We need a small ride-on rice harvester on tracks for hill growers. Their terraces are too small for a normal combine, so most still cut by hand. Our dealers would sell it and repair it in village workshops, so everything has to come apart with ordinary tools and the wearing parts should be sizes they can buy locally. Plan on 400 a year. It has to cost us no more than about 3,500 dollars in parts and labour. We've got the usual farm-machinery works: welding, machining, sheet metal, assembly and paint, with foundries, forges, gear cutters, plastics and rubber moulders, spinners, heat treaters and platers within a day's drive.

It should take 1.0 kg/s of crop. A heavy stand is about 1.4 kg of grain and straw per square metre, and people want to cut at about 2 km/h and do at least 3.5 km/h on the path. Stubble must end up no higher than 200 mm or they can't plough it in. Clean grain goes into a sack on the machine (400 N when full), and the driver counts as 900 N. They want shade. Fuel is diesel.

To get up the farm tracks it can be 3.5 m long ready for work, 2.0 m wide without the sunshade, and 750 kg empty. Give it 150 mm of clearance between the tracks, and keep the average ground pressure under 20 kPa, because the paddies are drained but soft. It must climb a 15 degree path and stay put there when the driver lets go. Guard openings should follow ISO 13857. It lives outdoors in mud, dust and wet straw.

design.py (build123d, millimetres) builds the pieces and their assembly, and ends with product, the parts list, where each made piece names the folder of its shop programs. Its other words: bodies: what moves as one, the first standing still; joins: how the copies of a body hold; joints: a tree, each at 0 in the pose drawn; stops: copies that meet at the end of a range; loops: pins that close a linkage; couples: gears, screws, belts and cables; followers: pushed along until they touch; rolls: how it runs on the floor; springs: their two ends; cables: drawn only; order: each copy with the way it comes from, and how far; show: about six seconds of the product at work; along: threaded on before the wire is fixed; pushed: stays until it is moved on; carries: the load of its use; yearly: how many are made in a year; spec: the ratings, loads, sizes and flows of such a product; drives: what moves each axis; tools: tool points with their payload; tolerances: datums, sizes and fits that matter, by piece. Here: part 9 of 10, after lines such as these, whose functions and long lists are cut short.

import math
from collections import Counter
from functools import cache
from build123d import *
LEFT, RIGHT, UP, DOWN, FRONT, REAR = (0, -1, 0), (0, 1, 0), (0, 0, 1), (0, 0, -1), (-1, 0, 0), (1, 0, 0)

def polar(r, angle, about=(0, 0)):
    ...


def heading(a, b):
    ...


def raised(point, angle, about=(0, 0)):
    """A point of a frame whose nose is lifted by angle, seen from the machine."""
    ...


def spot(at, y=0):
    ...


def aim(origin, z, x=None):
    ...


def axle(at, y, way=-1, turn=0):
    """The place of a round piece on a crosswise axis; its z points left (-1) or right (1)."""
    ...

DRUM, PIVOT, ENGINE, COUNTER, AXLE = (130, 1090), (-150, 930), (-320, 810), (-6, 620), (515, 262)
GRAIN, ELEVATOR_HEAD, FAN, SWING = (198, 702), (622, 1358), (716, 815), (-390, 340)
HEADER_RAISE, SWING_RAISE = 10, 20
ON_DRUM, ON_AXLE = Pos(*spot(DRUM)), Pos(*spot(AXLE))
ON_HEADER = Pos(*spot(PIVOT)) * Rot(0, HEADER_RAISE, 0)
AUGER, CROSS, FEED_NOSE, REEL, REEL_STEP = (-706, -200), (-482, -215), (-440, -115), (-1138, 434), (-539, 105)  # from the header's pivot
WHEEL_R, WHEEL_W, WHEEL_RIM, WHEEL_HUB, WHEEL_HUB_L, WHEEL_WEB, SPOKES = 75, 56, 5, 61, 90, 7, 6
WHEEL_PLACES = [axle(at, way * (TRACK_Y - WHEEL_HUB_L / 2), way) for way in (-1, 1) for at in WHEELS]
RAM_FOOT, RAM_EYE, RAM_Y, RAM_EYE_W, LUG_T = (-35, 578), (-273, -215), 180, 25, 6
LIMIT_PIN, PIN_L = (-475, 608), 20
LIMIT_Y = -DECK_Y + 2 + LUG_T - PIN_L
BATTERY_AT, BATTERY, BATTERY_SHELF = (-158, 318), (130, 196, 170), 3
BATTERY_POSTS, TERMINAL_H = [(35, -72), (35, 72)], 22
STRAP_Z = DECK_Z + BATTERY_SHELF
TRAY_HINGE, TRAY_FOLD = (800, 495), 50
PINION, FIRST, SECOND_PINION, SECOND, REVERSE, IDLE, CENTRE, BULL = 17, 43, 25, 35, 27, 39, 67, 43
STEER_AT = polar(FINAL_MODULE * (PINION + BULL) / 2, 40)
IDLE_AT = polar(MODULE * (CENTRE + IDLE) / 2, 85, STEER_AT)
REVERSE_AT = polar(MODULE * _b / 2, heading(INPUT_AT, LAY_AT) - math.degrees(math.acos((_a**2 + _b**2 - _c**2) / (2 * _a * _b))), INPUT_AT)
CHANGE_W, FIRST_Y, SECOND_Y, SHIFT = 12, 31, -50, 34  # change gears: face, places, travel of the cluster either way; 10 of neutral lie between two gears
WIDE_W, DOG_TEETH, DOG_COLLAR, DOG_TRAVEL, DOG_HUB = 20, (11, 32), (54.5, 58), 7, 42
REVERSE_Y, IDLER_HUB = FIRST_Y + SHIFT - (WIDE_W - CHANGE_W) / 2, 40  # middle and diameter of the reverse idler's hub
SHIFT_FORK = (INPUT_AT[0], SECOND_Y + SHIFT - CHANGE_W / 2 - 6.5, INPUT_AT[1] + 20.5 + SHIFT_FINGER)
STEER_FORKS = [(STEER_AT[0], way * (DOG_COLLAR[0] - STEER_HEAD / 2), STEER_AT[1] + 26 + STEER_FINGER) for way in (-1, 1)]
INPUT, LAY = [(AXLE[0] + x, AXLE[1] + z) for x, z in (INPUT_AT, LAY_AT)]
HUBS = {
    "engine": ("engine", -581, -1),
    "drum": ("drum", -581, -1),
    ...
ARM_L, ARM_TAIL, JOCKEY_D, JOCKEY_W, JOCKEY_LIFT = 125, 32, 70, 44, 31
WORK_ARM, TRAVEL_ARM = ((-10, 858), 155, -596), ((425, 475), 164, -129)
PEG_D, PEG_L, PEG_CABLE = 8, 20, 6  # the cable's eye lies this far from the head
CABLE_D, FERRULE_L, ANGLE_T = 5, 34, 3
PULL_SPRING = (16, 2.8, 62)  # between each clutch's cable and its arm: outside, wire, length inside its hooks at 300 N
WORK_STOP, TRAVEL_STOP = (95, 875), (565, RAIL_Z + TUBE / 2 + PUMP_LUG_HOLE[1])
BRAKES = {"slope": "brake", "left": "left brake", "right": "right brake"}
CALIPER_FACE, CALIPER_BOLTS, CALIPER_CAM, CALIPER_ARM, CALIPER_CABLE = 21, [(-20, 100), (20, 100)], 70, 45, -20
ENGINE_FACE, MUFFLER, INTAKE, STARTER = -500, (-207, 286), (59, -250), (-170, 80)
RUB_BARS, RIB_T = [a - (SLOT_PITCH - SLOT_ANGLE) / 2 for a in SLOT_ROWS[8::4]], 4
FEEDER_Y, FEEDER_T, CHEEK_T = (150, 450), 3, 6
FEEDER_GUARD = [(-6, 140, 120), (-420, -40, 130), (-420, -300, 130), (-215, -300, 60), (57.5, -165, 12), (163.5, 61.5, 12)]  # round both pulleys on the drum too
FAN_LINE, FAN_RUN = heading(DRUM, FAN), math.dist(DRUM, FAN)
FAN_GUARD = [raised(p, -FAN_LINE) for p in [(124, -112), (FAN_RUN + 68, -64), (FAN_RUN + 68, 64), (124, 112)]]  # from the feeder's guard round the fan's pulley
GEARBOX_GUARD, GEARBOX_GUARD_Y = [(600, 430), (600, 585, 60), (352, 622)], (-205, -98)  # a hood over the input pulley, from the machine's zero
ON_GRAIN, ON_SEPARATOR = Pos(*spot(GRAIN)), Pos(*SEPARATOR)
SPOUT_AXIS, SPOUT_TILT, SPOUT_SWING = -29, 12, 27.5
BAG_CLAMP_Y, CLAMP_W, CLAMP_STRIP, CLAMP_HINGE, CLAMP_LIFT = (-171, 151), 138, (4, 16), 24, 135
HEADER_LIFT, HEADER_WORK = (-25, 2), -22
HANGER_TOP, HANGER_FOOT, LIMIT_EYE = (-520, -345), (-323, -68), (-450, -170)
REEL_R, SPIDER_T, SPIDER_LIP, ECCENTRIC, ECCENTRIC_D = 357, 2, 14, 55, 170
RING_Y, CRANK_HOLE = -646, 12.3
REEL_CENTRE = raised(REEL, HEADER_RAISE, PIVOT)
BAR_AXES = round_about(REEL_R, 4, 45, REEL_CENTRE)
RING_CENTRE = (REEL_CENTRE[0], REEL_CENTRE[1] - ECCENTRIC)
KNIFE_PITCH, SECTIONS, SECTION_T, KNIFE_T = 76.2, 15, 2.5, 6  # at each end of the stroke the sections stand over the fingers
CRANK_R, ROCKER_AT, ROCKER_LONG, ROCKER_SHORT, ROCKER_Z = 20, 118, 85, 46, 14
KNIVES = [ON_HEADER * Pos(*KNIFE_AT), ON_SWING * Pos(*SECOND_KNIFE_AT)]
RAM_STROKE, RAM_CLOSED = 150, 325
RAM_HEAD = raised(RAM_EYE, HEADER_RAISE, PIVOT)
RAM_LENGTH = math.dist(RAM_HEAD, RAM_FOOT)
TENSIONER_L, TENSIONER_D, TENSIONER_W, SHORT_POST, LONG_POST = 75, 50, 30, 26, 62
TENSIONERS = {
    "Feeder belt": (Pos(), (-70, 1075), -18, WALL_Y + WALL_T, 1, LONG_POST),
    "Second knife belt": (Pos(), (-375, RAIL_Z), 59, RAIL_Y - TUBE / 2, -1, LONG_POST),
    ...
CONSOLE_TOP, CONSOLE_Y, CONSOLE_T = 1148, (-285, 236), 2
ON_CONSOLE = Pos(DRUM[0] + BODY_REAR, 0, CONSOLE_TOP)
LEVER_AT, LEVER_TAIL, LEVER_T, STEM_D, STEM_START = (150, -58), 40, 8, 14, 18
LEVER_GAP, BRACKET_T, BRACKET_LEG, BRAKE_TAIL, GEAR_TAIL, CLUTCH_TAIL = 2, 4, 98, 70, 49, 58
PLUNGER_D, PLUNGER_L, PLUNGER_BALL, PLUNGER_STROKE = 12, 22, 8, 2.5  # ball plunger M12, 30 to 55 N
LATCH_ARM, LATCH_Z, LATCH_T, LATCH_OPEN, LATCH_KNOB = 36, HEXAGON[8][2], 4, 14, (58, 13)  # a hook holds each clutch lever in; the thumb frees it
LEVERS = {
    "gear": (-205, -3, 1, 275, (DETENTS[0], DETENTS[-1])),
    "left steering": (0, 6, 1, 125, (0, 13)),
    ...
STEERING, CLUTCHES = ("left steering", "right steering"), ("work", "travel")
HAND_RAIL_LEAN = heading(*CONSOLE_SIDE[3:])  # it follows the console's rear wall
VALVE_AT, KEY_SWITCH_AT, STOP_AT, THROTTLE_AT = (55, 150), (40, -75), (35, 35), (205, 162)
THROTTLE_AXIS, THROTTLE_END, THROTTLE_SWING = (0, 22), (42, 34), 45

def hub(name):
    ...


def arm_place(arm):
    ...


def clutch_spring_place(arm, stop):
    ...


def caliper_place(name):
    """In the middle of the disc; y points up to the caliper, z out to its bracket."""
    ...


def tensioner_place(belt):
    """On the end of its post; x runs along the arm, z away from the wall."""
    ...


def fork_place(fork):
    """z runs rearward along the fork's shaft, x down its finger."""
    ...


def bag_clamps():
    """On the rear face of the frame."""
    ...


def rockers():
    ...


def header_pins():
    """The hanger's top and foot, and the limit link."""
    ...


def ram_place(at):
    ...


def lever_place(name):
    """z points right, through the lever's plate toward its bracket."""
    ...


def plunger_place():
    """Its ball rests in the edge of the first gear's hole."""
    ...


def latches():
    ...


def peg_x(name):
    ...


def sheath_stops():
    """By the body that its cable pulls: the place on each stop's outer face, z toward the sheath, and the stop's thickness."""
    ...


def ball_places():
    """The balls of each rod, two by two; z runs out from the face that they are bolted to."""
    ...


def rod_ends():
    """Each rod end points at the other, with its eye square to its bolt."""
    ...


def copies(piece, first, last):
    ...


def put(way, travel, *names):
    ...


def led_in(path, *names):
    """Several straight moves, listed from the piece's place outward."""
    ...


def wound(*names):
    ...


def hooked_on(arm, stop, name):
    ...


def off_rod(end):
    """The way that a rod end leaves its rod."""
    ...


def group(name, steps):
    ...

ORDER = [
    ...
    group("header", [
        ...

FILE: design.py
        put((-0.1736, 0, -0.9848), 160, "Key 6-16"),
        put(LEFT, 110, "Auger pulley-2"),
        put(LEFT, 110, "Small pulley-2"),
        led_in([(14.77, 0, -2.6), (0, 0, 1000)], "Set screw-18"),
        put((-0.1736, 0, -0.9848), 150, "Set screw-16"),
        put(REAR, 1150, "Key 6-20"),
        put((0.9848, 0, -0.1736), 850, "Key 6-19"),
        put((-0.1736, 0, -0.9848), 160, "Key 6-17"),
        put(LEFT, 70, "Large pulley-2"),
        put(LEFT, 70, "Small pulley-3"),
        put(LEFT, 70, "Knife crank-1"),
        led_in([(14.77, 0, -2.6), (0, 0, 1000)], "Set screw-19"),
        put(REAR, 1140, "Set screw-20"),
        put((-0.1736, 0, -0.9848), 150, "Set screw-17"),
        group("step tensioner", [
            {"put": ["Tensioner arm-3"]},
            put(LEFT, 20, "Tensioner pulley-3", "Tensioner sleeve-3"),
            put(RIGHT, 70, "M10x55 bolt-3"),
            put(LEFT, 30, "M10 lock nut-3"),
        ]),
        put(LEFT, 90, "@step tensioner"),
        put(LEFT, 90, "M10x25 bolt with thread lock-9"),
        group("step pulley", [
            {"put": ["Step pulley-1"]},
            put(LEFT, 30, "Shaft bearing outer ring-21", "Shaft bearing inner ring-21"),
            put(RIGHT, 30, "Shaft bearing outer ring-20", "Shaft bearing inner ring-20"),
        ]),
        put(LEFT, 70, "@step pulley"),
        put(LEFT, 30, "Circlip-25"),
        group("main knife rod", [
            {"put": ["Main knife rod-1"]},
            put(off_rod(6), 40, "M12 jam nut-4"),
            put(off_rod(7), 40, "M12 jam nut-5"),
            put(off_rod(7), 30, "Knife rod end ball-2", "Knife rod end body-2"),
            put(off_rod(6), 30, "Knife rod end ball-1", "Knife rod end body-1"),
        ]),
        put(LEFT, 40, "@main knife rod"),
        put(LEFT, 60, "M12x40 bolt with thread lock-11"),
        put((0.1736, 0, 0.9848), 1010, "M12x40 bolt with thread lock-10"),
        wound("Reel belt-1"),
        wound("Step belt-1"),
        wound("Header auger belt-1"),
        group("right divider weldment", [{"put": ["Right divider-1"]}, put(LEFT, 20, "Divider rod-2")]),
        put(FRONT, 330, "@right divider weldment"),
        put(spot(polar(1, -30)), 200, "Chain sprocket-1", "Chain sprocket-4"),
        led_in([(0, -30, 0), (-430, 0, 0)], "M8x16 bolt with thread lock-6"),
        led_in([(0, -30, 0), (-400, 0, 0)], "M8x16 bolt with thread lock-5"),
        group("left divider weldment", [{"put": ["Left divider-1"]}, put(RIGHT, 20, "Divider rod-1")]),
        put(FRONT, 450, "@left divider weldment"),
        led_in([(0, 30, 0), (-430, 0, 0)], "M8x16 bolt with thread lock-4"),
        led_in([(0, 30, 0), (-400, 0, 0)], "M8x16 bolt with thread lock-3"),
        led_in([(0, 15, 0), (0, 0, -490)], "M8 lock nut-23"),
        led_in([(0, -15, 0), (-431.34, 0, -431.34)], "M8 lock nut-21"),
        put(RIGHT, 140, "M8 lock nut-22"),
        put(LEFT, 150, "M8 lock nut-20"),
    ]),
    put((-0.9848, 0, 0.1736), 970, "@header"),
    put(RIGHT, 640, "Feeder shaft-1"),
    {**led_in([(15, 0, 0), (90, 0, -20), (0, 0, 600)], "Key 6-11", "Key 6-25"), "aside": {"Chain sprocket-1": [0, 34, 0], "Chain sprocket-4": [0, 34, 0]}},
    led_in([(15, 0, 0), (90, 0, -20), (0, 0, 600)], "Set screw-11", "Set screw-25"),
    group("left trunnion", [
        {"put": ["Trunnion-1"]},
        put(LEFT, 30, "Shaft bearing outer ring-22", "Shaft bearing inner ring-22"),
    ]),
    led_in([(0, -147, 0), (-348.84, 0, 958.49)], "@left trunnion"),
    group("right trunnion", [
        {"put": ["Trunnion-2"]},
        put(RIGHT, 30, "Shaft bearing outer ring-23", "Shaft bearing inner ring-23"),
    ]),
    put(RIGHT, 230, "@right trunnion"),
    put(RIGHT, 220, *copies("M8x16 bolt with thread lock", 10, 12)),
    put(LEFT, 950, *copies("M8x16 bolt with thread lock", 7, 9)),
    led_in([(0, -12, 0), (0, 0, -710)], "Hanger link-1"),
    led_in([(0, -60, 0), (600.1, 0, -945.62)], "Limit link-1"),
    put(RIGHT, 520, "Ram pin-2"),
    led_in([(0, -55, 0), (0, 0, 1090)], "Circlip-27"),
    led_in([(0, -15, 0), (0, 0, 1020)], "Circlip-21"),
    led_in([(0, -12, 0), (0, 0, -410)], "Circlip-20"),
    led_in([(0, -15, 0), (-900, 0, 0)], "Circlip-19"),
    put(LEFT, 290, "Circlip-22"),
    led_in([(15, 0, 0), (0, -930, 0)], "Key 6-12"),
    led_in([(0, -81, 0), (-492, 0, 0), (968.74, 0, 968.74)], "Middle pulley-2"),
    led_in([(15, 0, 0), (0, 0, -950)], "Set screw-12"),
    led_in([(15, 0, 0), (0, -890, 0)], "Key 6-13"),
    led_in([(0, -60, 0), (-492, 0, 0), (968.74, 0, 968.74)], "Middle pulley-3"),
    led_in([(15, 0, 0), (0, -870, 0)], "Set screw-13"),
    group("elevator", [
        group("elevator weldment", [
            {"put": ["Inner elevator side-1"]},
            put(UP, 270, "Separator body-1"),
            put(UP, 940, "Outer elevator side-1"),
            put(REAR, 160, "Side strap-2"),
            put(DOWN, 510, "Bag frame-1"),
            put(UP, 20, "Separator cone-1"),
            put(DOWN, 930, "Baffle bar-1"),
            put(DOWN, 200, "Separator funnel-1"),
            put(FRONT, 720, "Elevator floor-1"),
            put(UP, 890, "Elevator back-1"),
            put(LEFT, 250, "Grain tube-1"),
            put(UP, 1060, "Grain tube flange-1"),
            put(DOWN, 210, "Elevator boot-1"),
            put(DOWN, 660, "Separator skirt-1"),
            put(LEFT, 250, "Elevator brace-1"),
            put(LEFT, 250, "Neck strap-1"),
            put(RIGHT, 250, "Neck strap-2"),
            put(UP, 610, "Side strap-1"),
            led_in([(0, 30, 0), (0, 0, -300)], "End strap-1"),
            led_in([(0, 30, 0), (0, 0, 400)], "End strap-2"),
            put(FRONT, 20, *copies("Sack spike", 1, 4)),
            put(REAR, 40, *copies("Clamp lug", 1, 4)),
            put(RIGHT, 250, "Short tensioner post-1"),
            put((-0.9654, 0, -0.2608), 250, "Guard arm-5"),
            put((0.9654, 0, 0.2608), 850, "Guard arm-4"),
            put(RIGHT, 250, *copies("Weld stud", 1, 3)),
        ]),
        {"put": ["@elevator weldment"]},
        put(LEFT, 250, "Tapping screw-5"),
        put(RIGHT, 250, "Tapping screw-6"),
        put(UP, 360, "Chain sprocket-3"),
        put(RIGHT, 390, "Elevator shaft-1"),
        {"put": ["Key 6-7"], "path": [[15.0, 0.0, 0.0], [0.0, 0.0, 310.0]], "aside": {"Chain sprocket-3": [0, -41, 0]}},
        led_in([(15, 0, 0), (0, 0, 310)], "Set screw-7"),
        put(RIGHT, 250, "Small bearing unit-5", "Small unit ring-5"),
        led_in([(0, -7, 0), (0, 0, 350)], "M10 lock nut-23"),
        led_in([(0, 7, 0), (0, 0, 280)], "M10 lock nut-22"),
        led_in([(0, 7, 0), (0, 0, 350)], "M10 lock nut-21"),
        led_in([(0, -7, 0), (0, 0, 280)], "M10 lock nut-24"),
        put(LEFT, 250, "Small bearing unit-4", "Small unit ring-4"),
        put(RIGHT, 260, "M10x30 bolt-11"),
        put(LEFT, 260, *copies("M10x30 bolt", 9, 10)),
        put(RIGHT, 260, "M10x30 bolt-12"),
        put((0.5, 0, 0.866), 340, *copies("Ring screw", 6, 7)),
        put(UP, 330, "Baffle rod-1"),
        put(UP, 170, "M8 jam nut-2"),
        put(DOWN, 920, "M8 jam nut-1"),
        put(UP, 80, "M8 jam nut-4"),
        put(DOWN, 800, "M8 jam nut-3"),
        put(DOWN, 870, "Baffle bowl-1"),
        put(UP, 70, "Air regulator-1"),
        put(UP, 70, "M8 jam nut-6"),
        put(DOWN, 790, "M8 jam nut-5"),
        put((0, -0.2079, -0.9781), 680, "Diverter spout-1"),
        put(RIGHT, 60, "Diverter collar-2"),
        put(RIGHT, 60, "Diverter washer-2"),
        put(LEFT, 60, "Diverter collar-1"),
        put(LEFT, 60, "Diverter washer-1"),
        put(REAR, 450, "Diverter rod-1"),
        put(DOWN, 630, *copies("Ring screw", 1, 2)),
        *[
            step
            for k in (1, 2)
            for step in (
                group(f"bag clamp {k} weldment", [{"put": [f"Bag hook-{k}"]}, put(FRONT, 20, f"Clamp jaw-{k}"), put(REAR, 20, f"Handle stem-{k}")]),
                put(REAR, 80, f"@bag clamp {k} weldment"),
            )
        ],
        put(LEFT, 30, "M6x20 bolt-4", "M6x20 bolt-6"),
        put(RIGHT, 30, "M6x20 bolt-5", "M6x20 bolt-7"),
        put(RIGHT, 20, "M6 lock nut-1", "M6 lock nut-3"),
        put(LEFT, 20, "M6 lock nut-2", "M6 lock nut-4"),
        put(REAR, 80, *copies("Small grip", 2, 3)),
        put((0.2118, 0.2032, 0.956), 470, "Small grip-1"),
    ]),
    put(RIGHT, 320, "@elevator"),
    put(REAR, 890, "Brace spacer-1"),
    led_in([(0, -60, 0), (-855.6, 0, 855.6)], "M12x40 bolt with thread lock-9"),
    led_in([(0, 30, 0), (990, 0, 0)], "M8x20 bolt with thread lock-17"),
    led_in([(0, 30, 0), (0, 0, 1180)], "M8x20 bolt with thread lock-16"),
    led_in([(0, 30, 0), (0, 0, 1060)], "M8x20 bolt with thread lock-15"),
    led_in([(0, -15, 0), (-1740, 0, 0)], "M8 lock nut-12"),
    led_in([(0, -15, 0), (0, 0, 1060)], "M8 lock nut-11"),
    put(LEFT, 1310, "M8 lock nut-13"),
    group("grain auger", [
        group("grain auger weldment", [
            {"put": ["Grain auger shaft-1"]},
            put(RIGHT, 180, "Grain auger disc-2"),
            put(RIGHT, 1090, "Grain auger tube-1"),
            put(RIGHT, 1080, "Grain flight-1"),
            put(LEFT, 230, "Grain auger disc-1"),
        ]),
        {"put": ["@grain auger weldment"]},
        put(REAR, 70, "Key 6-6"),
        put(RIGHT, 160, "Boot sprocket-1"),
        put(REAR, 80, "Set screw-6"),
    ]),
    put(RIGHT, 1450, "@grain auger"),
    group("cap", [
        {"put": ["Auger cap-1"]},
        put(RIGHT, 30, "Shaft bearing outer ring-17", "Shaft bearing inner ring-17"),
    ]),
    put(LEFT, 330, "@cap"),
    put(LEFT, 330, *copies("M6x20 bolt", 1, 3)),
    group("concave weldment", [
        {"put": ["Concave-1"]},
        put(DOWN, 170, "Concave rib-3"),
        put(LEFT, 810, *copies("M8 weld nut", 9, 10)),
        put(DOWN, 200, "Concave rib-1"),
        put(DOWN, 200, "Concave rib-2"),
        *[led_in([spot(polar(-100, angle)), (0, 0, 300)], f"Rub bar-{k}") for k, angle in enumerate(RUB_BARS, 1)],
        led_in([(0, 15, 0), (50, 0, 0)], "M8 weld nut-8"),
        led_in([(0, 15, 0), (0, 0, -50)], "M8 weld nut-7"),
    ]),
    put(UP, 990, "@concave weldment"),
    wound("Feeder chain-1"),
    led_in([(0, 30, 0), (0, 0, 840)], "M8x20 bolt with thread lock-14"),
    led_in([(0, -30, 0), (0, 0, 840)], "M8x20 bolt with thread lock-12"),
    led_in([(0, -30, 0), (0, 0, 970)], "M8x20 bolt with thread lock-11"),
    put(RIGHT, 470, "M8x20 bolt with thread lock-13"),
    group("left steering rod", [
        {"put": ["Left steering rod-1"]},
        put((-0.1699, -0.0197, 0.9853), 20, "M8 jam nut-23"),
        put((0.1699, 0.0197, -0.9853), 20, "M8 jam nut-24"),
        put((0.1699, 0.0197, -0.9853), 40, "Rod end ball-4", "Rod end body-4"),
        put((-0.1699, -0.0197, 0.9853), 40, "Rod end ball-3", "Rod end body-3"),
    ]),
    put(UP, 1470, "@left steering rod"),
    put(REAR, 550, "M8x30 bolt with thread lock-11"),
    group("console", [
        group("console weldment", [
            {"put": ["Console top-1"]},
            put(UP, 290, *copies("Console side", 1, 2)),
            put(LEFT, 20, "Console lip-1"),
            put(RIGHT, 20, "Console lip-2"),
            put((-0.0698, 0.015, 0.9974), 20, "Parasol socket-1"),
            led_in([(-6, 0, 0), (-40, 0, -280)], *copies("Guard arm", 17, 20)),
            put(DOWN, 280, *copies("Lever bracket", 1, 2)),
            put(spot(polar(-1, HAND_RAIL_LEAN)), 280, *copies("Lever bracket", 3, 4)),
            put(DOWN, 280, "Gear lever bracket-1"),
            put(REAR, 270, "Tube cap-3"),
            put(UP, 40, *copies("Screw lug", 14, 15)),
            put(UP, 60, *copies("M8 weld nut", 16, 17)),
        ]),
        {"put": ["@console weldment"]},
        put(spot(polar(1, HAND_RAIL_LEAN - 90)), 50, *copies("Cover screw with thread lock", 25, 28)),
        group("gear lever weldment", [
            {"put": ["Long stem-1"]},
            put(RIGHT, 20, "Gear lever plate-1"),
        ]),
        put(DOWN, 520, "@gear lever weldment"),
        put(DOWN, 260, "Lever washer-1"),
        led_in([(0, -30, 0), (0, 0, -240)], "M10x30 bolt-27"),
        group("work lever weldment", [
            {"put": ["Clutch lever plate-1"]},
            put((-0.1045, 0, 0.9945), 30, "Short stem-3"),
            put(LEFT, 40, "Peg-5"),
        ]),
        led_in([(20.52, 0, -56.38), (-112.86, 0, -310.1)], "@work lever weldment"),
        led_in([(0, 3, 0), (0, 0, -240)], "M10 lock nut-45"),
        group("travel lever weldment", [
            {"put": ["Long stem-2"]},
            put(RIGHT, 20, "Clutch lever plate-2"),
            put(LEFT, 40, "Peg-6"),
        ]),
        put((0.0523, 0, -0.9986), 520, "@travel lever weldment"),
        put(DOWN, 260, *copies("Lever washer", 4, 5)),
        led_in([(0, -30, 0), (0, 0, -240)], "M10x30 bolt-31"),
        led_in([(0, -30, 0), (0, 0, -240)], "M10x30 bolt-30"),
        group("right steering lever weldment", [
            {"put": ["Steering lever plate-2"]},
            put((0.1045, 0, 0.9945), 30, "Short stem-2"),
            put(LEFT, 40, "Peg-4"),
        ]),
        put(DOWN, 370, "@right steering lever weldment"),
        put(DOWN, 240, "Lever washer-3"),
        led_in([(0, -30, 0), (0, 0, -240)], "M10x30 bolt-29"),
        group("left steering lever weldment", [
            {"put": ["Steering lever plate-1"]},
            put((0.1045, 0, 0.9945), 30, "Short stem-1"),
            put(LEFT, 40, "Peg-3"),
        ]),
        put(DOWN, 370, "@left steering lever weldment"),
        put(DOWN, 240, "Lever washer-2"),
        led_in([(0, -30, 0), (0, 0, -240)], "M10x30 bolt-28"),
        led_in([(0, 17, 0), (0, 0, -240)], "M10 lock nut-44"),
        led_in([(0, 21, 0), (0, 0, -240)], "M10 lock nut-43"),
        led_in([(0, 16, 0), (0, 0, -240)], "M10 lock nut-42"),
        led_in([(0, 30, 0), (0, 0, -240)], "M10 lock nut-41"),
        put(LEFT, 40, "Plunger body-1", "Plunger ball-1"),
        put(LEFT, 40, "M12 jam nut-3"),
        put(FRONT, 230, *copies("Cable foot", 1, 4)),
        led_in([(0, 8, 0), (-240, 0, 0)], "M6 lock nut-12"),
        led_in([(0, 8, 0), (-240, 0, 0)], "M6 lock nut-11"),
        led_in([(0, 8, 0), (-240, 0, 0)], "M6 lock nut-10"),
        led_in([(0, 8, 0), (-240, 0, 0)], "M6 lock nut-9"),
        led_in([(0, 8, 0), (-240, 0, 0)], "M6 lock nut-8"),
        led_in([(0, 8, 0), (-240, 0, 0)], "M6 lock nut-7"),
        led_in([(0, 8, 0), (-240, 0, 0)], "M6 lock nut-6"),
        led_in([(0, 8, 0), (-240, 0, 0)], "M6 lock nut-5"),
        led_in([(0, -22, 0), (-240, 0, 0)], "M6x20 bolt-25"),
        led_in([(0, -22, 0), (-240, 0, 0)], "M6x20 bolt-24"),
        led_in([(0, -22, 0), (-240, 0, 0)], "M6x20 bolt-23"),

        led_in([(0, -22, 0), (-240, 0, 0)], "M6x20 bolt-22"),
        led_in([(0, -22, 0), (-240, 0, 0)], "M6x20 bolt-21"),
        led_in([(0, -22, 0), (-240, 0, 0)], "M6x20 bolt-20"),
        led_in([(0, -22, 0), (-240, 0, 0)], "M6x20 bolt-19"),
        led_in([(0, -22, 0), (-240, 0, 0)], "M6x20 bolt-18"),
        put(DOWN, 150, *copies("Cable adjuster", 1, 4), "Cable adjuster-6"),
        led_in([(0, 0, 15), (-220, 0, 0)], "M8 jam nut-14"),
        led_in([(0, 0, 15), (-200, 0, 0)], "M8 jam nut-12"),
        led_in([(0, 0, 15), (-100, 0, 0)], "M8 jam nut-10"),
        led_in([(0, 0, 15), (-100, 0, 0)], "M8 jam nut-8"),
        led_in([(0, 0, 15), (-200, 0, 0)], "M8 jam nut-18"),
        put(DOWN, 130, "M8 jam nut-7", "M8 jam nut-9", "M8 jam nut-11", "M8 jam nut-17"),
        led_in([(0, 0, -20), (-240, 0, 0)], "M8 jam nut-13"),
        group("work latch weldment", [
            {"put": ["Latch-1"]},
            put(UP, 30, "Peg-7"),
        ]),
        group("work latch", [{"put": ["@work latch weldment"]}, put(LEFT, 30, "Latch spring-1")]),
        led_in([(0, 16, 0), (0, 0, 330)], "@work latch"),
        group("travel latch weldment", [
            {"put": ["Latch-2"]},
            put(UP, 30, "Peg-8"),
        ]),
        group("travel latch", [{"put": ["@travel latch weldment"]}, put(LEFT, 30, "Latch spring-2")]),
        led_in([(0, 16, 0), (0, 0, 330)], "@travel latch"),
        put(UP, 60, *copies("M8x30 bolt with thread lock", 6, 7)),
        put(DOWN, 40, *copies("M8 lock nut", 27, 28)),
        led_in([(0, -10, 0), (0, 0, 60)], *copies("Cover screw with thread lock", 29, 30)),
        led_in([(0, 0, -30), (-219.2, 0, -219.2)], "Cover screw with thread lock-31"),
        put(UP, 250, "Throttle-1", "Throttle knob-1"),
        put(spot(polar(1, HAND_RAIL_LEAN)), 350, "Hand rail-1"),
        led_in([(0, -15, 0), (-260, 0, 0)], "M6 lock nut-16"),
        led_in([(0, -15, 0), (-40, 0, 0), (-220, 0, -220)], "M6 lock nut-15"),
        led_in([(0, 15, 0), (-260, 0, 0)], "M6 lock nut-14"),
        led_in([(0, 15, 0), (-247.49, 0, -247.49)], "M6 lock nut-13"),
        put(DOWN, 330, "Valve body-1", "Valve lever-1"),
        put(UP, 300, "Stop button-1"),
        put(UP, 300, "Key switch-1"),
        put(RIGHT, 80, *copies("Rail screw", 3, 4)),
        put(LEFT, 50, *copies("Rail screw", 1, 2)),
        put(UP, 270, *copies("M6x20 bolt", 26, 27)),
        put(DOWN, 280, *copies("Switch nut", 1, 2)),
        put((-0.0523, 0, 0.9986), 50, "Clutch grip-1"),
        put((-0.0523, 0, 0.9986), 160, "Gear knob-1"),
        put((-0.1045, 0, 0.9945), 320, "Steering grip-3"),
        put((0.1045, 0, 0.9945), 320, *copies("Steering grip", 1, 2)),
        put(UP, 350, "Valve knob-1"),
    ]),
    put(UP, 970, "@console"),
    led_in([(22, 0, 0), (834.39, 0, -834.39)], "M8x16 bolt with thread lock-19"),
    led_in([(26, 0, 0), (0, 0, -1130)], "M8x16 bolt with thread lock-18"),
    led_in([(30, 0, 0), (820.24, 0, -820.24)], "M8x16 bolt with thread lock-17"),
    led_in([(30, 0, 0), (820.24, 0, -820.24)], "M8x16 bolt with thread lock-16"),
    group("drum weldment", [
        {"put": ["Drum shaft-1"]},
        put(LEFT, 1090, "Drum disc-3"),
        put(LEFT, 1100, "Drum bar-4"),
        put(RIGHT, 1270, "Drum bar-3"),
        put(LEFT, 1100, "Drum bar-2"),
        put(RIGHT, 1270, "Drum bar-1"),
        put(LEFT, 620, *copies("Drum disc", 1, 2)),
        put(REAR, 90, *copies("Spike", 5, 9)),
        put(DOWN, 40, "Spike-40"),
        put(REAR, 90, "Spike-4"),
        put(DOWN, 90, *copies("Spike", 31, 39)),
        put(FRONT, 40, "Spike-30"),
        put(REAR, 90, "Spike-3"),
        put(FRONT, 90, *copies("Spike", 21, 29)),
        put(UP, 40, "Spike-20"),
        put(REAR, 90, "Spike-2"),
        put(UP, 90, *copies("Spike", 11, 19)),
        put(REAR, 90, "Spike-1", "Spike-10"),
    ]),
    put(UP, 930, "@drum weldment"),
    put(RIGHT, 450, "Large bearing unit-4", "Large unit ring-4"),
    led_in([(0, -3, 0), (0, 0, 760)], "Large unit nut-8"),
    led_in([(0, -3, 0), (0, 0, 760)], "Large unit nut-7"),
    led_in([(0, 3, 0), (0, 0, 760)], "Large unit nut-6"),
    led_in([(0, 3, 0), (0, 0, 760)], "Large unit nut-5"),
    put(LEFT, 310, "Large bearing unit-3", "Large unit ring-3"),
    put(RIGHT, 470, *copies("Large unit bolt", 7, 8)),
    put(LEFT, 340, *copies("Large unit bolt", 5, 6)),
    put(REAR, 1100, "Ring screw-18"),
    led_in([(15, 0, 0), (0, 0, 760)], "Ring screw-19"),
    wound("Elevator chain-1"),
    group("boot bearing", [
        {"put": ["Boot plate-1"]},
        put(RIGHT, 20, "Small bearing unit-3", "Small unit ring-3"),
        put(RIGHT, 70, *copies("M10x30 bolt", 7, 8)),
        put(LEFT, 30, *copies("M10 lock nut", 19, 20)),
    ]),
    put(RIGHT, 260, "@boot bearing"),
    put(REAR, 1040, "Ring screw-5"),
    put(RIGHT, 240, *copies("M8 lock nut", 14, 16)),
    put(UP, 430, "Elevator lid-1"),
    led_in([(0, -15, 0), (0, 0, 400)], "Tapping screw-1"),
    put(RIGHT, 260, *copies("Tapping screw", 3, 4)),
    put(LEFT, 1420, "Tapping screw-2"),
    group("fan case weldment", [
        {"put": ["Fan scroll-1"]},
        put(UP, 350, "Fan back-1"),
        put(LEFT, 120, "Fan grille-1"),
        put(LEFT, 20, *copies("Screw lug", 5, 9)),
    ]),
    put(REAR, 680, "@fan case weldment"),
    group("fan spindle", [
        {"put": ["Fan bearing housing-1"]},
        put(RIGHT, 30, "Shaft bearing outer ring-19", "Shaft bearing inner ring-19"),
        put(LEFT, 30, "Shaft bearing outer ring-18", "Shaft bearing inner ring-18"),
    ]),
    put(RIGHT, 450, "@fan spindle"),
    put(LEFT, 1330, *copies("M8x30 bolt with thread lock", 3, 5)),
    put(RIGHT, 440, *copies("M8 lock nut", 17, 19)),
    put(RIGHT, 500, "Fan shaft-1"),
    led_in([(15, 0, 0), (0, -1290, 0)], "Key 6-9"),
    group("impeller weldment", [
        {"put": ["Impeller disc-1"]},
        put(LEFT, 20, "Hub-2"),
        put(LEFT, 80, *copies("Impeller blade", 1, 6)),
        put(LEFT, 20, "Impeller shroud-1"),
    ]),
    led_in([(0, -94, 0), (650, 0, 0)], "@impeller weldment"),
    led_in([(15, 0, 0), (0, -1270, 0)], "Set screw-9"),
    led_in([(15, 0, 0), (0, 0, 760)], "Key 8-2"),
    put(REAR, 520, "Key 6-8"),
    put(RIGHT, 410, "Fan drive pulley-1"),
    put(RIGHT, 410, "Small pulley-1"),
    led_in([(15, 0, 0), (0, 0, 760)], "Set screw-29"),
    put(REAR, 520, "Set screw-8"),
    group("fan inlet weldment", [
        {"put": ["Fan front-1"]},
        put(LEFT, 20, "Inlet drum-1"),
        put((-0.2419, 0, 0.9703), 200, "Hose stub-1"),
        put(LEFT, 20, "Inlet end-1"),
        put(RIGHT, 160, "M8 weld nut-11"),
    ]),
    put(REAR, 680, "@fan inlet weldment"),
    led_in([(0, -15, 0), (0, 0, 910)], "Cover screw with thread lock-17"),
    put(LEFT, 1200, *copies("Cover screw with thread lock", 14, 16)),
    put(LEFT, 40, "Cover screw with thread lock-18"),
    put(LEFT, 40, "Inlet lid-1"),
    put(LEFT, 40, "Wing screw-5"),
    led_in([(15, 0, 0), (0, 0, 760)], "Key 8-3"),
    put(RIGHT, 370, "Drum end pulley-1"),
    led_in([(15, 0, 0), (0, 0, 760)], "Set screw-30"),
    group("feeder tensioner", [
        {"put": ["Tensioner arm-1"]},
        put(RIGHT, 20, "Tensioner pulley-1", "Tensioner sleeve-1"),
        put(LEFT, 70, "M10x55 bolt-1"),
        put(RIGHT, 30, "M10 lock nut-1"),
    ]),
    put(UP, 820, "@feeder tensioner"),
    put(RIGHT, 390, "M10x25 bolt with thread lock-7"),
    led_in([(15, 0, 0), (0, 0, 920)], "Key 6-10"),
    put(REAR, 1100, "Key 8-1"),
    put(REAR, 1240, "Key 6-1", "Key 6-5"),
    put(LEFT, 260, "Drum pulley-1"),
    put(RIGHT, 370, "Large pulley-1"),
    put(RIGHT, 210, "Auger pulley-1"),
    put(REAR, 1560, "Key 8-7"),
    put(LEFT, 280, "Engine pulley-1"),
    put(LEFT, 280, "Middle pulley-1"),
    led_in([(15, 0, 0), (0, 0, 920)], "Set screw-10"),
    put(REAR, 1550, "Set screw-1", "Set screw-5", *copies("Set screw", 27, 28)),
    wound("Fan belt-1"),
    wound("Second knife belt-1"),
    wound("Header belt-1"),
    wound("Gearbox belt-1"),
    wound("Feeder belt-1"),
    put(spot(polar(1, FAN_LINE)), 620, "Fan belt guard-1"),
    led_in([spot(polar(15, heading(*FAN_GUARD[:2]) - 90)), (-100, 0, 0), (0, 410, 0)], "Cover screw with thread lock-9"),
    led_in([spot(polar(15, heading(*FAN_GUARD[:2]) - 90)), (0, 410, 0)], "Cover screw with thread lock-11"),
    put(spot(polar(1, heading(*FAN_GUARD[2:]) - 90)), 40, "Cover screw with thread lock-10"),
    group("feeder guard weldment", [
        {"put": ["Feeder guard face-1"]},
        put(LEFT, 20, "Feeder guard rim-1"),
    ]),
    put(RIGHT, 420, "@feeder guard weldment"),
    put(spot(polar(1, heading(*FEEDER_GUARD[:2]) - 90)), 40, "Cover screw with thread lock-7"),
    put(spot(polar(1, heading(*FEEDER_GUARD[3:5]) - 90)), 20, "Cover screw with thread lock-8"),
    group("grain auger tensioner", [
        {"put": ["Tensioner arm-4"]},
        put(RIGHT, 20, "Tensioner pulley-4", "Tensioner sleeve-4"),
        put(LEFT, 70, "M10x55 bolt-4"),
        put(RIGHT, 30, "M10 lock nut-4"),
    ]),
    put(RIGHT, 230, "@grain auger tensioner"),
    put(RIGHT, 390, "M10x25 bolt with thread lock-10"),
    put(REAR, 30, "Key 8-4"),
    put(RIGHT, 210, "Drum end pulley-2"),
    put(REAR, 60, "Set screw-31"),
    wound("Grain auger belt-1"),
    wound("Countershaft belt-1"),
    wound(*copies("Drum belt", 1, 2)),
    put(LEFT, 290, *copies("Belt keeper bolt with thread lock", 1, 2)),
    group("work clutch", [
        group("work arm weldment", [
            {"put": ["Clutch arm-1"]},
            put(LEFT, 20, "Peg-1"),
        ]),
        {"put": ["@work arm weldment"]},
        put(RIGHT, 20, "Jockey pulley-1", "Jockey sleeve-1"),
        put(LEFT, 100, "Jockey bolt-1"),
        put(RIGHT, 30, "M12 lock nut-3"),
        hooked_on(WORK_ARM, WORK_STOP, "Clutch spring-1"),
    ]),
    put(LEFT, 280, "@work clutch"),
    put(LEFT, 210, "Circlip-13"),
    put(REAR, 1170, "Cable adjuster-5", "Cable adjuster-7"),
    led_in([(-16, 0, 0), (-900, 0, -900)], "M8 jam nut-20"),
    led_in([(-30, 0, 0), (714.18, 0, 714.18)], "M8 jam nut-16"),
    put(REAR, 1150, "M8 jam nut-15", "M8 jam nut-19"),
    led_in([(15, 0, 0), (0, 0, 250), (880, 0, 0)], "Gearbox belt guard-1"),
    put(REAR, 40, "Cover screw with thread lock-12"),
    put(spot(polar(1, heading(*GEARBOX_GUARD[1:]) - 90)), 40, "Cover screw with thread lock-13"),
    group("right steering rod", [
        {"put": ["Right steering rod-1"]},
        put((-0.2753, -0.0549, 0.9598), 20, "M8 jam nut-25"),
        put((0.2753, 0.0549, -0.9598), 20, "M8 jam nut-26"),
        put((0.2753, 0.0549, -0.9598), 40, "Rod end ball-6", "Rod end body-6"),
        put((-0.2753, -0.0549, 0.9598), 40, "Rod end ball-5", "Rod end body-5"),
    ]),
    led_in([(0, -7, 0), (200, 20, -670), (0, 900, 0)], "@right steering rod"),
    group("gear rod", [
        {"put": ["Gear rod-1"]},
        put((-0.162, -0.2391, 0.9574), 20, "M8 jam nut-21"),
        put((0.162, 0.2391, -0.9574), 20, "M8 jam nut-22"),
        put((0.162, 0.2391, -0.9574), 40, "Rod end ball-2", "Rod end body-2"),
        put((-0.162, -0.2391, 0.9574), 40, "Rod end ball-1", "Rod end body-1"),
    ]),
    led_in([(0, -30, -8), (140, 260, -1100)], "@gear rod"),
    led_in([(0, -31, 0), (116.67, 0, -116.67), (-989.95, 0, -989.95)], "M8x30 bolt with thread lock-12"),
    led_in([(0, -60, 0), (0, 0, -445), (0, -770, 0)], "M8x30 bolt with thread lock-10"),
    led_in([(0, -56, 0), (0, 0, -544), (0, -570, 0)], "M8x30 bolt with thread lock-8"),
    put(REAR, 580, "M8x30 bolt with thread lock-9", "M8x30 bolt with thread lock-13"),
    group("tray weldment", [
        {"put": ["Tray floor-1"]},
        put(UP, 20, "Tray rim-1"),
        put(UP, 60, "Tray front tube-1"),
        put(UP, 120, *copies("Tray cheek", 1, 2)),
        put(UP, 90, "Tool box wall-1"),
        put(UP, 50, "Screw lug-1"),
    ]),
    put(REAR, 500, "@tray weldment"),
    led_in([(0, -15, 0), (660, 0, 660)], "Tray bush-2"),
    led_in([(0, 15, 0), (0, 0, 1360)], "Tray bush-1"),
    led_in([(0, -60, 0), (650.54, 0, 650.54)], "M12x40 bolt with thread lock-2"),
    led_in([(0, 60, 0), (0, 0, 1360)], "M12x40 bolt with thread lock-1"),
    put(UP, 1350, "Tool box lid-1"),
    put(UP, 1360, "Cover screw with thread lock-1"),
    put(RIGHT, 410, "M12 lock nut-2"),
    put(LEFT, 270, "M12 lock nut-1"),
    group("cover weldment", [
        {"put": ["Drum cover-1"]},
        put(RIGHT, 20, "Cover end-2"),
        put(LEFT, 20, "Cover end-1"),
        put(DOWN, 210, *copies("Cover vane", 1, 4)),
    ]),
    put(UP, 690, "@cover weldment"),
    put(UP, 710, *copies("Wing screw", 1, 4)),
    group("main guard weldment", [
        {"put": ["Main guard face-1"]},
        put(UP, 700, "Main guard rim-1"),
    ]),
    put(LEFT, 280, "@main guard weldment"),
    group("header guard weldment", [
        {"put": ["Header guard rim-1"]},
        put((0.1736, 0, 0.9848), 330, "Header guard face-1"),
    ]),
    put(LEFT, 130, "@header guard weldment"),
    group("reel guard weldment", [
        {"put": ["Reel guard face-1"]},
        put((0.1736, 0, 0.9848), 680, "Reel guard rim-1"),
    ]),
    put(LEFT, 100, "@reel guard weldment"),
    group("right guard weldment", [
        {"put": ["Right guard face-1"]},
        put(UP, 610, "Right guard rim-1"),
    ]),
    put(RIGHT, 210, "@right guard weldment"),
    led_in([(14.48, 0, 3.91), (0, 0, 1000)], "Cover screw with thread lock-6"),
    led_in([(-7.7, 0, -12.87), (0, -80, 0)], "Cover screw with thread lock-22"),
    led_in([(1.48, 0, 14.93), (0, -120, 0)], "Cover screw with thread lock-21"),
    led_in([(0, 0, -15), (0, -280, 0)], "Cover screw with thread lock-2"),
    put((0.0988, 0, 0.9951), 870, "Cover screw with thread lock-20"),
    put((0.7639, 0, 0.6454), 1470, "Cover screw with thread lock-19"),
    put((0.9654, 0, 0.2608), 1170, "Cover screw with thread lock-5"),
    put((-0.622, 0, 0.783), 940, "Cover screw with thread lock-4"),
    put((0.9013, 0, -0.4332), 1310, "Cover screw with thread lock-3"),
    put((0.7343, 0, 0.6788), 830, *copies("Cover screw with thread lock", 23, 24)),
    led_in([(-6.53, 0, 26.2), (824.76, 0, 205.62)], "Hose clamp-2"),
    put(UP, 220, "Hose clamp-1"),
    wound("Hose-1"),
    led_in([(0.02, 20, -0.3), (0, 0, 750)], "Wing screw-6"),
    put((-0.0698, 0.015, 0.9974), 850, "Parasol frame-1", "Parasol canopy-1"),
]


def hinge(name, on, at, swing=None, axis=LEFT, **more):
    """A joint that has the name of the body which it moves."""
    at = tuple(at.position) if isinstance(at, Location) else at
    return {"name": name, "type": "hinge", "on": on, "moves": name, "at": list(at), "axis": list(axis), **({"range": list(swing)} if swing else {}), **more}


def slide(name, on, at, travel, axis=RIGHT, **more):
    return {**hinge(name, on, at, travel, axis, **more), "type": "slide"}


def pin(a, b, at, axis=LEFT, **more):
    return {"between": [a, b], "at": list(at.position if isinstance(at, Location) else at), "axis": list(axis), **more}


def z_of(place):
    return tuple(Plane(place).z_dir)


def belt(follows, drive, wheel, driver, by):
    return {"follows": follows, "drive": drive, "between": [wheel, driver], "belt": by}


def mesh(follows, drive, ratio, wheel, driver):
    return {"follows": follows, "drive": drive, "ratio": ratio, "between": [wheel, driver]}


SIDES = ("left", "right")
WHEEL_BODIES = [f"{side} {wheel}" for side in SIDES for wheel in ("idler", "wheel 1", "wheel 2", "wheel 3", "wheel 4", "top roller")]
RODS = [("gear rod", "gear lever", "shift fork"), ("left steering rod", "left steering lever", "left fork"), ("right steering rod", "right steering lever", "right fork"), ("main knife rod", "main rocker", "cross shaft"), ("second knife rod", "second rocker", "second crank")]
KNIFE_DRIVES = [("main knife", "main rocker", "header"), ("second knife", "second rocker", "swing")]
# What each cable pulls: its lever, and the angle through which that lever's stroke turns it
PULLS = {
    "work clutch": ("work", JOCKEY_LIFT),
    "travel clutch": ("travel", JOCKEY_LIFT),
    "slope brake": ("travel", LEVERS["travel"][4][1] * CLUTCH_TAIL / CALIPER_ARM),
    **{f"{side} brake": (f"{side} steering", -LEVERS[f"{side} steering"][4][1] * BRAKE_TAIL / CALIPER_ARM) for side in SIDES},
}
# A detent holds the gear lever and a hook each clutch lever; the dog and caliper springs bring the steering levers back
LEVER_HOLDS = {
    "gear": {"holds_by": ["Plunger ball-1", "Gear lever bracket-1"]},
    **{name: {"holds_by": "hand"} for name in STEERING},
    "work": {"holds_by": ["Latch-1", "Short stem-3"], "after": {"work latch": LATCH_OPEN}},
    "travel": {"holds_by": ["Latch-2", "Long stem-2"], "after": {"travel latch": LATCH_OPEN}},
}
LEVER_STEMS = ["Long stem-1", "Short stem-1", "Short stem-2", "Short stem-3", "Long stem-2"]

JOINTS = [
    hinge("engine", "frame", hub("engine")),
    hinge("drum", "frame", spot(DRUM)),
    hinge("countershaft", "frame", hub("counter out")),
    hinge("input shaft", "frame", spot(INPUT)),
    slide("cluster", "input shaft", spot(INPUT), (-SHIFT, SHIFT)),
    hinge("layshaft", "frame", spot(LAY)),
    hinge("idle gear", "frame", ON_AXLE * axle(IDLE_AT, 0)),
    hinge("reverse idler", "frame", ON_AXLE * axle(REVERSE_AT, REVERSE_Y)),
    hinge("steering shaft", "frame", ON_AXLE * axle(STEER_AT, 0)),
    *[slide(f"{side} pinion", "steering shaft", ON_AXLE * axle(STEER_AT, way * DOG_TEETH[1]), (0, DOG_TRAVEL), (0, way, 0)) for side, way in zip(SIDES, (-1, 1))],
    *[hinge(f"{side} axle", "frame", hub(f"{side} sprocket")) for side in SIDES],
    *[hinge(name, "frame", place * Pos(0, 0, WHEEL_HUB_L / 2)) for name, place in zip(WHEEL_BODIES, WHEEL_PLACES)],
    hinge("grain auger", "frame", spot(GRAIN)),
    hinge("elevator head", "frame", hub("elevator")),
    hinge("fan", "frame", hub("impeller")),
    hinge("feeder shaft", "frame", spot(PIVOT, sum(FEEDER_Y) / 2)),
    hinge("header", "frame", spot(PIVOT, sum(FEEDER_Y) / 2), HEADER_LIFT, RIGHT),
    hinge("ram barrel", "frame", spot(RAM_FOOT, RAM_Y)),
    slide("ram rod", "ram barrel", spot(RAM_HEAD, RAM_Y), (RAM_CLOSED - RAM_LENGTH, RAM_CLOSED + RAM_STROKE - RAM_LENGTH), z_of(ram_place(RAM_FOOT))),
    hinge("limit link", "header", header_pins()[2]),
    hinge("feeder nose", "header", hub("feed nose")),
    hinge("cross shaft", "header", hub("cross in")),
    hinge("header auger", "header", hub("auger in")),
    hinge("step pulley", "header", ON_HEADER * axle(REEL_STEP, HUBS["auger out"][1])),
    hinge("reel", "header", spot(REEL_CENTRE)),
    *[hinge(f"bar {k}", "reel", spot(at)) for k, at in enumerate(BAR_AXES, 1)],
    hinge("eccentric", "header", spot(RING_CENTRE, RING_Y)),
    hinge("swing", "frame", spot(SWING)),
    hinge("hanger", "header", header_pins()[0]),
    hinge("second crank", "swing", spot(SWING)),
    *[hinge(rocker, on, place, axis=z_of(place)) for (_, rocker, on), place in zip(KNIFE_DRIVES, rockers())],
    *[slide(knife, on, place, (-KNIFE_PITCH / 2 - 2, KNIFE_PITCH / 2 + 2)) for (knife, _, on), place in zip(KNIFE_DRIVES, KNIVES)],
    *[slide(f"{knife} block", knife, place * Pos(-ROCKER_LONG, 0, KNIFE_T / 2 - ROCKER_Z), (-1, 10), tuple(Plane(place).x_dir)) for (knife, *_), place in zip(KNIFE_DRIVES, rockers())],
    *[hinge(f"{name} lever", "frame", lever_place(name), LEVERS[name][4], RIGHT, **LEVER_HOLDS[name]) for name in LEVERS],
    slide("detent", "gear lever", plunger_place(), (0, PLUNGER_STROKE), LEFT),
    *[hinge(f"{name} latch", "frame", place * Pos(0, 0, LATCH_Z), (0, LATCH_OPEN), UP) for name, place in zip(CLUTCHES, latches())],
    hinge("throttle", "frame", ON_CONSOLE * Pos(*THROTTLE_AT, THROTTLE_AXIS[1]), (0, THROTTLE_SWING), holds_by=["Throttle-1", "Throttle knob-1"]),
    *[hinge(fork, "frame", fork_place(at), axis=REAR) for (*_, fork), at in zip(RODS, (SHIFT_FORK, *STEER_FORKS))],
    *[{**hinge(rod, on, balls[0], axis=z_of(end)), "type": "ball"} for (rod, on, _), balls, end in zip(RODS, ball_places(), rod_ends()[::2])],
    hinge("work clutch", "frame", arm_place(WORK_ARM), (0, JOCKEY_LIFT)),
    hinge("travel clutch", "frame", arm_place(TRAVEL_ARM), (0, JOCKEY_LIFT)),
    *[hinge(f"{name} jockey", f"{name} clutch", arm_place(arm) * Pos(ARM_L, 0, -JOCKEY_W / 2)) for name, arm in (("work", WORK_ARM), ("travel", TRAVEL_ARM))],
    *[hinge(f"{name.lower()} tensioner", "header" if frame is ON_HEADER else "frame", tensioner_place(name) * Pos(TENSIONER_L, 0, LUG_T + TENSIONER_W / 2)) for name, (frame, *_) in TENSIONERS.items()],
    *[hinge(f"{name} brake", "frame", caliper_place(name) * Pos(0, CALIPER_CAM, CALIPER_CABLE), sorted((0, PULLS[f"{name} brake"][1])), z_of(caliper_place(name))) for name in BRAKES],
    hinge("valve lever", "frame", ON_CONSOLE * Pos(*VALVE_AT, -CONSOLE_T - 14), (-18, 18), holds_by=["Valve body-1", "Valve lever-1"]),  # the valve's spring holds it in the middle only
    hinge("tray", "frame", spot(TRAY_HINGE), (0, TRAY_FOLD)),
    hinge("diverter", "frame", ON_SEPARATOR * Pos(0, 0, SPOUT_AXIS), (SPOUT_TILT - SPOUT_SWING, SPOUT_TILT + SPOUT_SWING), REAR, holds_by=["Diverter washer-1", "Separator skirt-1"]),
    *[hinge(f"{side} bag clamp", "frame", place * Pos(CLAMP_HINGE, 0, 0), (0, CLAMP_LIFT), holds_by="hand") for side, place in zip(SIDES, bag_clamps())],
]

LOOPS = [
    pin("ram rod", "header", spot(RAM_HEAD, RAM_Y)),
    pin("hanger", "swing", header_pins()[1]),
    pin("limit link", "frame", spot(LIMIT_PIN, LIMIT_Y), type="slot", along=list(spot(polar(1, heading(raised(LIMIT_EYE, HEADER_RAISE, PIVOT), LIMIT_PIN))))),
    *[pin(f"bar {k}", "eccentric", spot((x, z - ECCENTRIC), RING_Y)) for k, (x, z) in enumerate(BAR_AXES, 1)],
    *[pin(rod, to, balls[1], z_of(balls[1]), type="ball") for (rod, _, to), balls in zip(RODS, ball_places())],
    *[pin(f"{knife} block", rocker, place * Pos(-ROCKER_LONG, 0, KNIFE_T / 2 - ROCKER_Z), z_of(place)) for (knife, rocker, _), place in zip(KNIFE_DRIVES, rockers())],
]

COUPLES = [
    belt("drum", "engine", "Drum pulley-1", "Engine pulley-1", "Drum belt-1"),
    belt("fan", "drum", "Small pulley-1", "Fan drive pulley-1", "Fan belt-1"),
    belt("grain auger", "drum", "Auger pulley-1", "Drum end pulley-2", "Grain auger belt-1"),
    belt("elevator head", "grain auger", "Chain sprocket-3", "Boot sprocket-1", "Elevator chain-1"),
    belt("feeder shaft", "drum", "Large pulley-1", "Drum end pulley-1", "Feeder belt-1"),
    belt("feeder nose", "feeder shaft", "Chain sprocket-2", "Chain sprocket-1", "Feeder chain-1"),
    belt("cross shaft", "feeder shaft", "Middle pulley-4", "Middle pulley-2", "Header belt-1"),
    belt("second crank", "feeder shaft", "Middle pulley-5", "Middle pulley-3", "Second knife belt-1"),
    belt("header auger", "cross shaft", "Auger pulley-2", "Small pulley-2", "Header auger belt-1"),
    belt("step pulley", "header auger", "Step pulley-1", "Small pulley-3", "Step belt-1"),
    belt("reel", "step pulley", "Large pulley-2", "Step pulley-1", "Reel belt-1"),
    belt("countershaft", "engine", "Middle pulley-1", "Engine pulley-1", "Countershaft belt-1"),
    belt("input shaft", "countershaft", "Input pulley-1", "Countershaft pulley-1", "Gearbox belt-1"),
    mesh("layshaft", "input shaft", -PINION / FIRST, "First gear-1", "Cluster gear-1"),
    mesh("reverse idler", "layshaft", -SECOND / REVERSE, "Reverse idler-1", "Reverse gear-1"),
    mesh("idle gear", "layshaft", -PINION / IDLE, "Idle gear-1", "Lay pinion-1"),
    mesh("steering shaft", "idle gear", -IDLE / CENTRE, "Centre gear-1", "Idle gear-1"),
    *[mesh(f"{side} axle", "steering shaft", -PINION / BULL, f"Bull gear-{k}", f"Dog pinion-{k}") for k, side in enumerate(SIDES, 1)],
    *[belt(name, f"{SIDES[k // 6]} axle", f"Road wheel-{k + 1}", f"Track sprocket-{k // 6 + 1}", f"Track-{k // 6 + 1}") for k, name in enumerate(WHEEL_BODIES)],
    *[{"follows": arm, "drive": f"{name} lever", "ratio": lift / LEVERS[name][4][1], "cable": True} for arm, (name, lift) in PULLS.items()],
]


def cable(d, finish, *way):
    """A point that isn't on the frame stands after its body's name."""
    points = [p if isinstance(p[0], str) else ("frame", p) for p in way]
    ahead = lambda k: (Vector(points[min(k + 1, len(points) - 1)][1]) - Vector(points[max(k - 1, 0)][1])).normalized()
    return {"d": d, "finish": finish, "through": [[body, list(at), list(ahead(k))] for k, (body, at) in enumerate(points)]}


def on_console(at, z, dx=0, dy=0):
    return tuple((ON_CONSOLE * Pos(at[0] + dx, at[1] + dy, z)).position)


def bowden(body, end, *way):
    lever = PULLS[body][0]
    peg = lever_place(lever) * Pos(peg_x(lever), PEG_D / 2, LEVER_T + PEG_CABLE - PEG_L)
    stops = [place * Pos(0, 0, -t / 2) for place, t in sheath_stops()[body]]
    stops += [] if stops[1:] else [caliper_place(body.split()[0]) * aim((46, CALIPER_CAM + CALIPER_ARM, CALIPER_CABLE), REAR)]
    run = cable(CABLE_D, "black rubber", (f"{lever} lever", tuple(peg.position)), tuple(stops[0].position), *way, tuple(stops[1].position), (body, tuple(end.position)))
    straight = lambda place, sense: [["frame", list((place * Pos(0, 0, sense * z)).position), list(Plane(place).z_dir * sense)] for z in (-FERRULE_L / 2 - 2, FERRULE_L / 2 + 2)]
    run["through"] = [run["through"][0], *straight(stops[0], 1), *run["through"][2:-2], *straight(stops[1], -1), run["through"][-1]]
    return run


def spring_eye(arm, stop):
    return clutch_spring_place(arm, stop) * Pos(PULL_SPRING[2] - PEG_D / 2 + PULL_SPRING[1], 0, 0)


def caliper_eye(name):
    return caliper_place(name) * Pos(7, CALIPER_CAM + CALIPER_ARM, CALIPER_CABLE)


def ram_port(z):
    return "ram barrel", tuple((ram_place(RAM_FOOT) * Pos(35, 0, z)).position)


PLUS, MINUS = [(BATTERY_AT[0] + x, BATTERY_AT[1] + y, STRAP_Z + BATTERY[2] + TERMINAL_H) for x, y in BATTERY_POSTS]
SOLENOID = (ENGINE[0] + STARTER[0] + 8, -340, ENGINE[1] + STARTER[1] + 58)
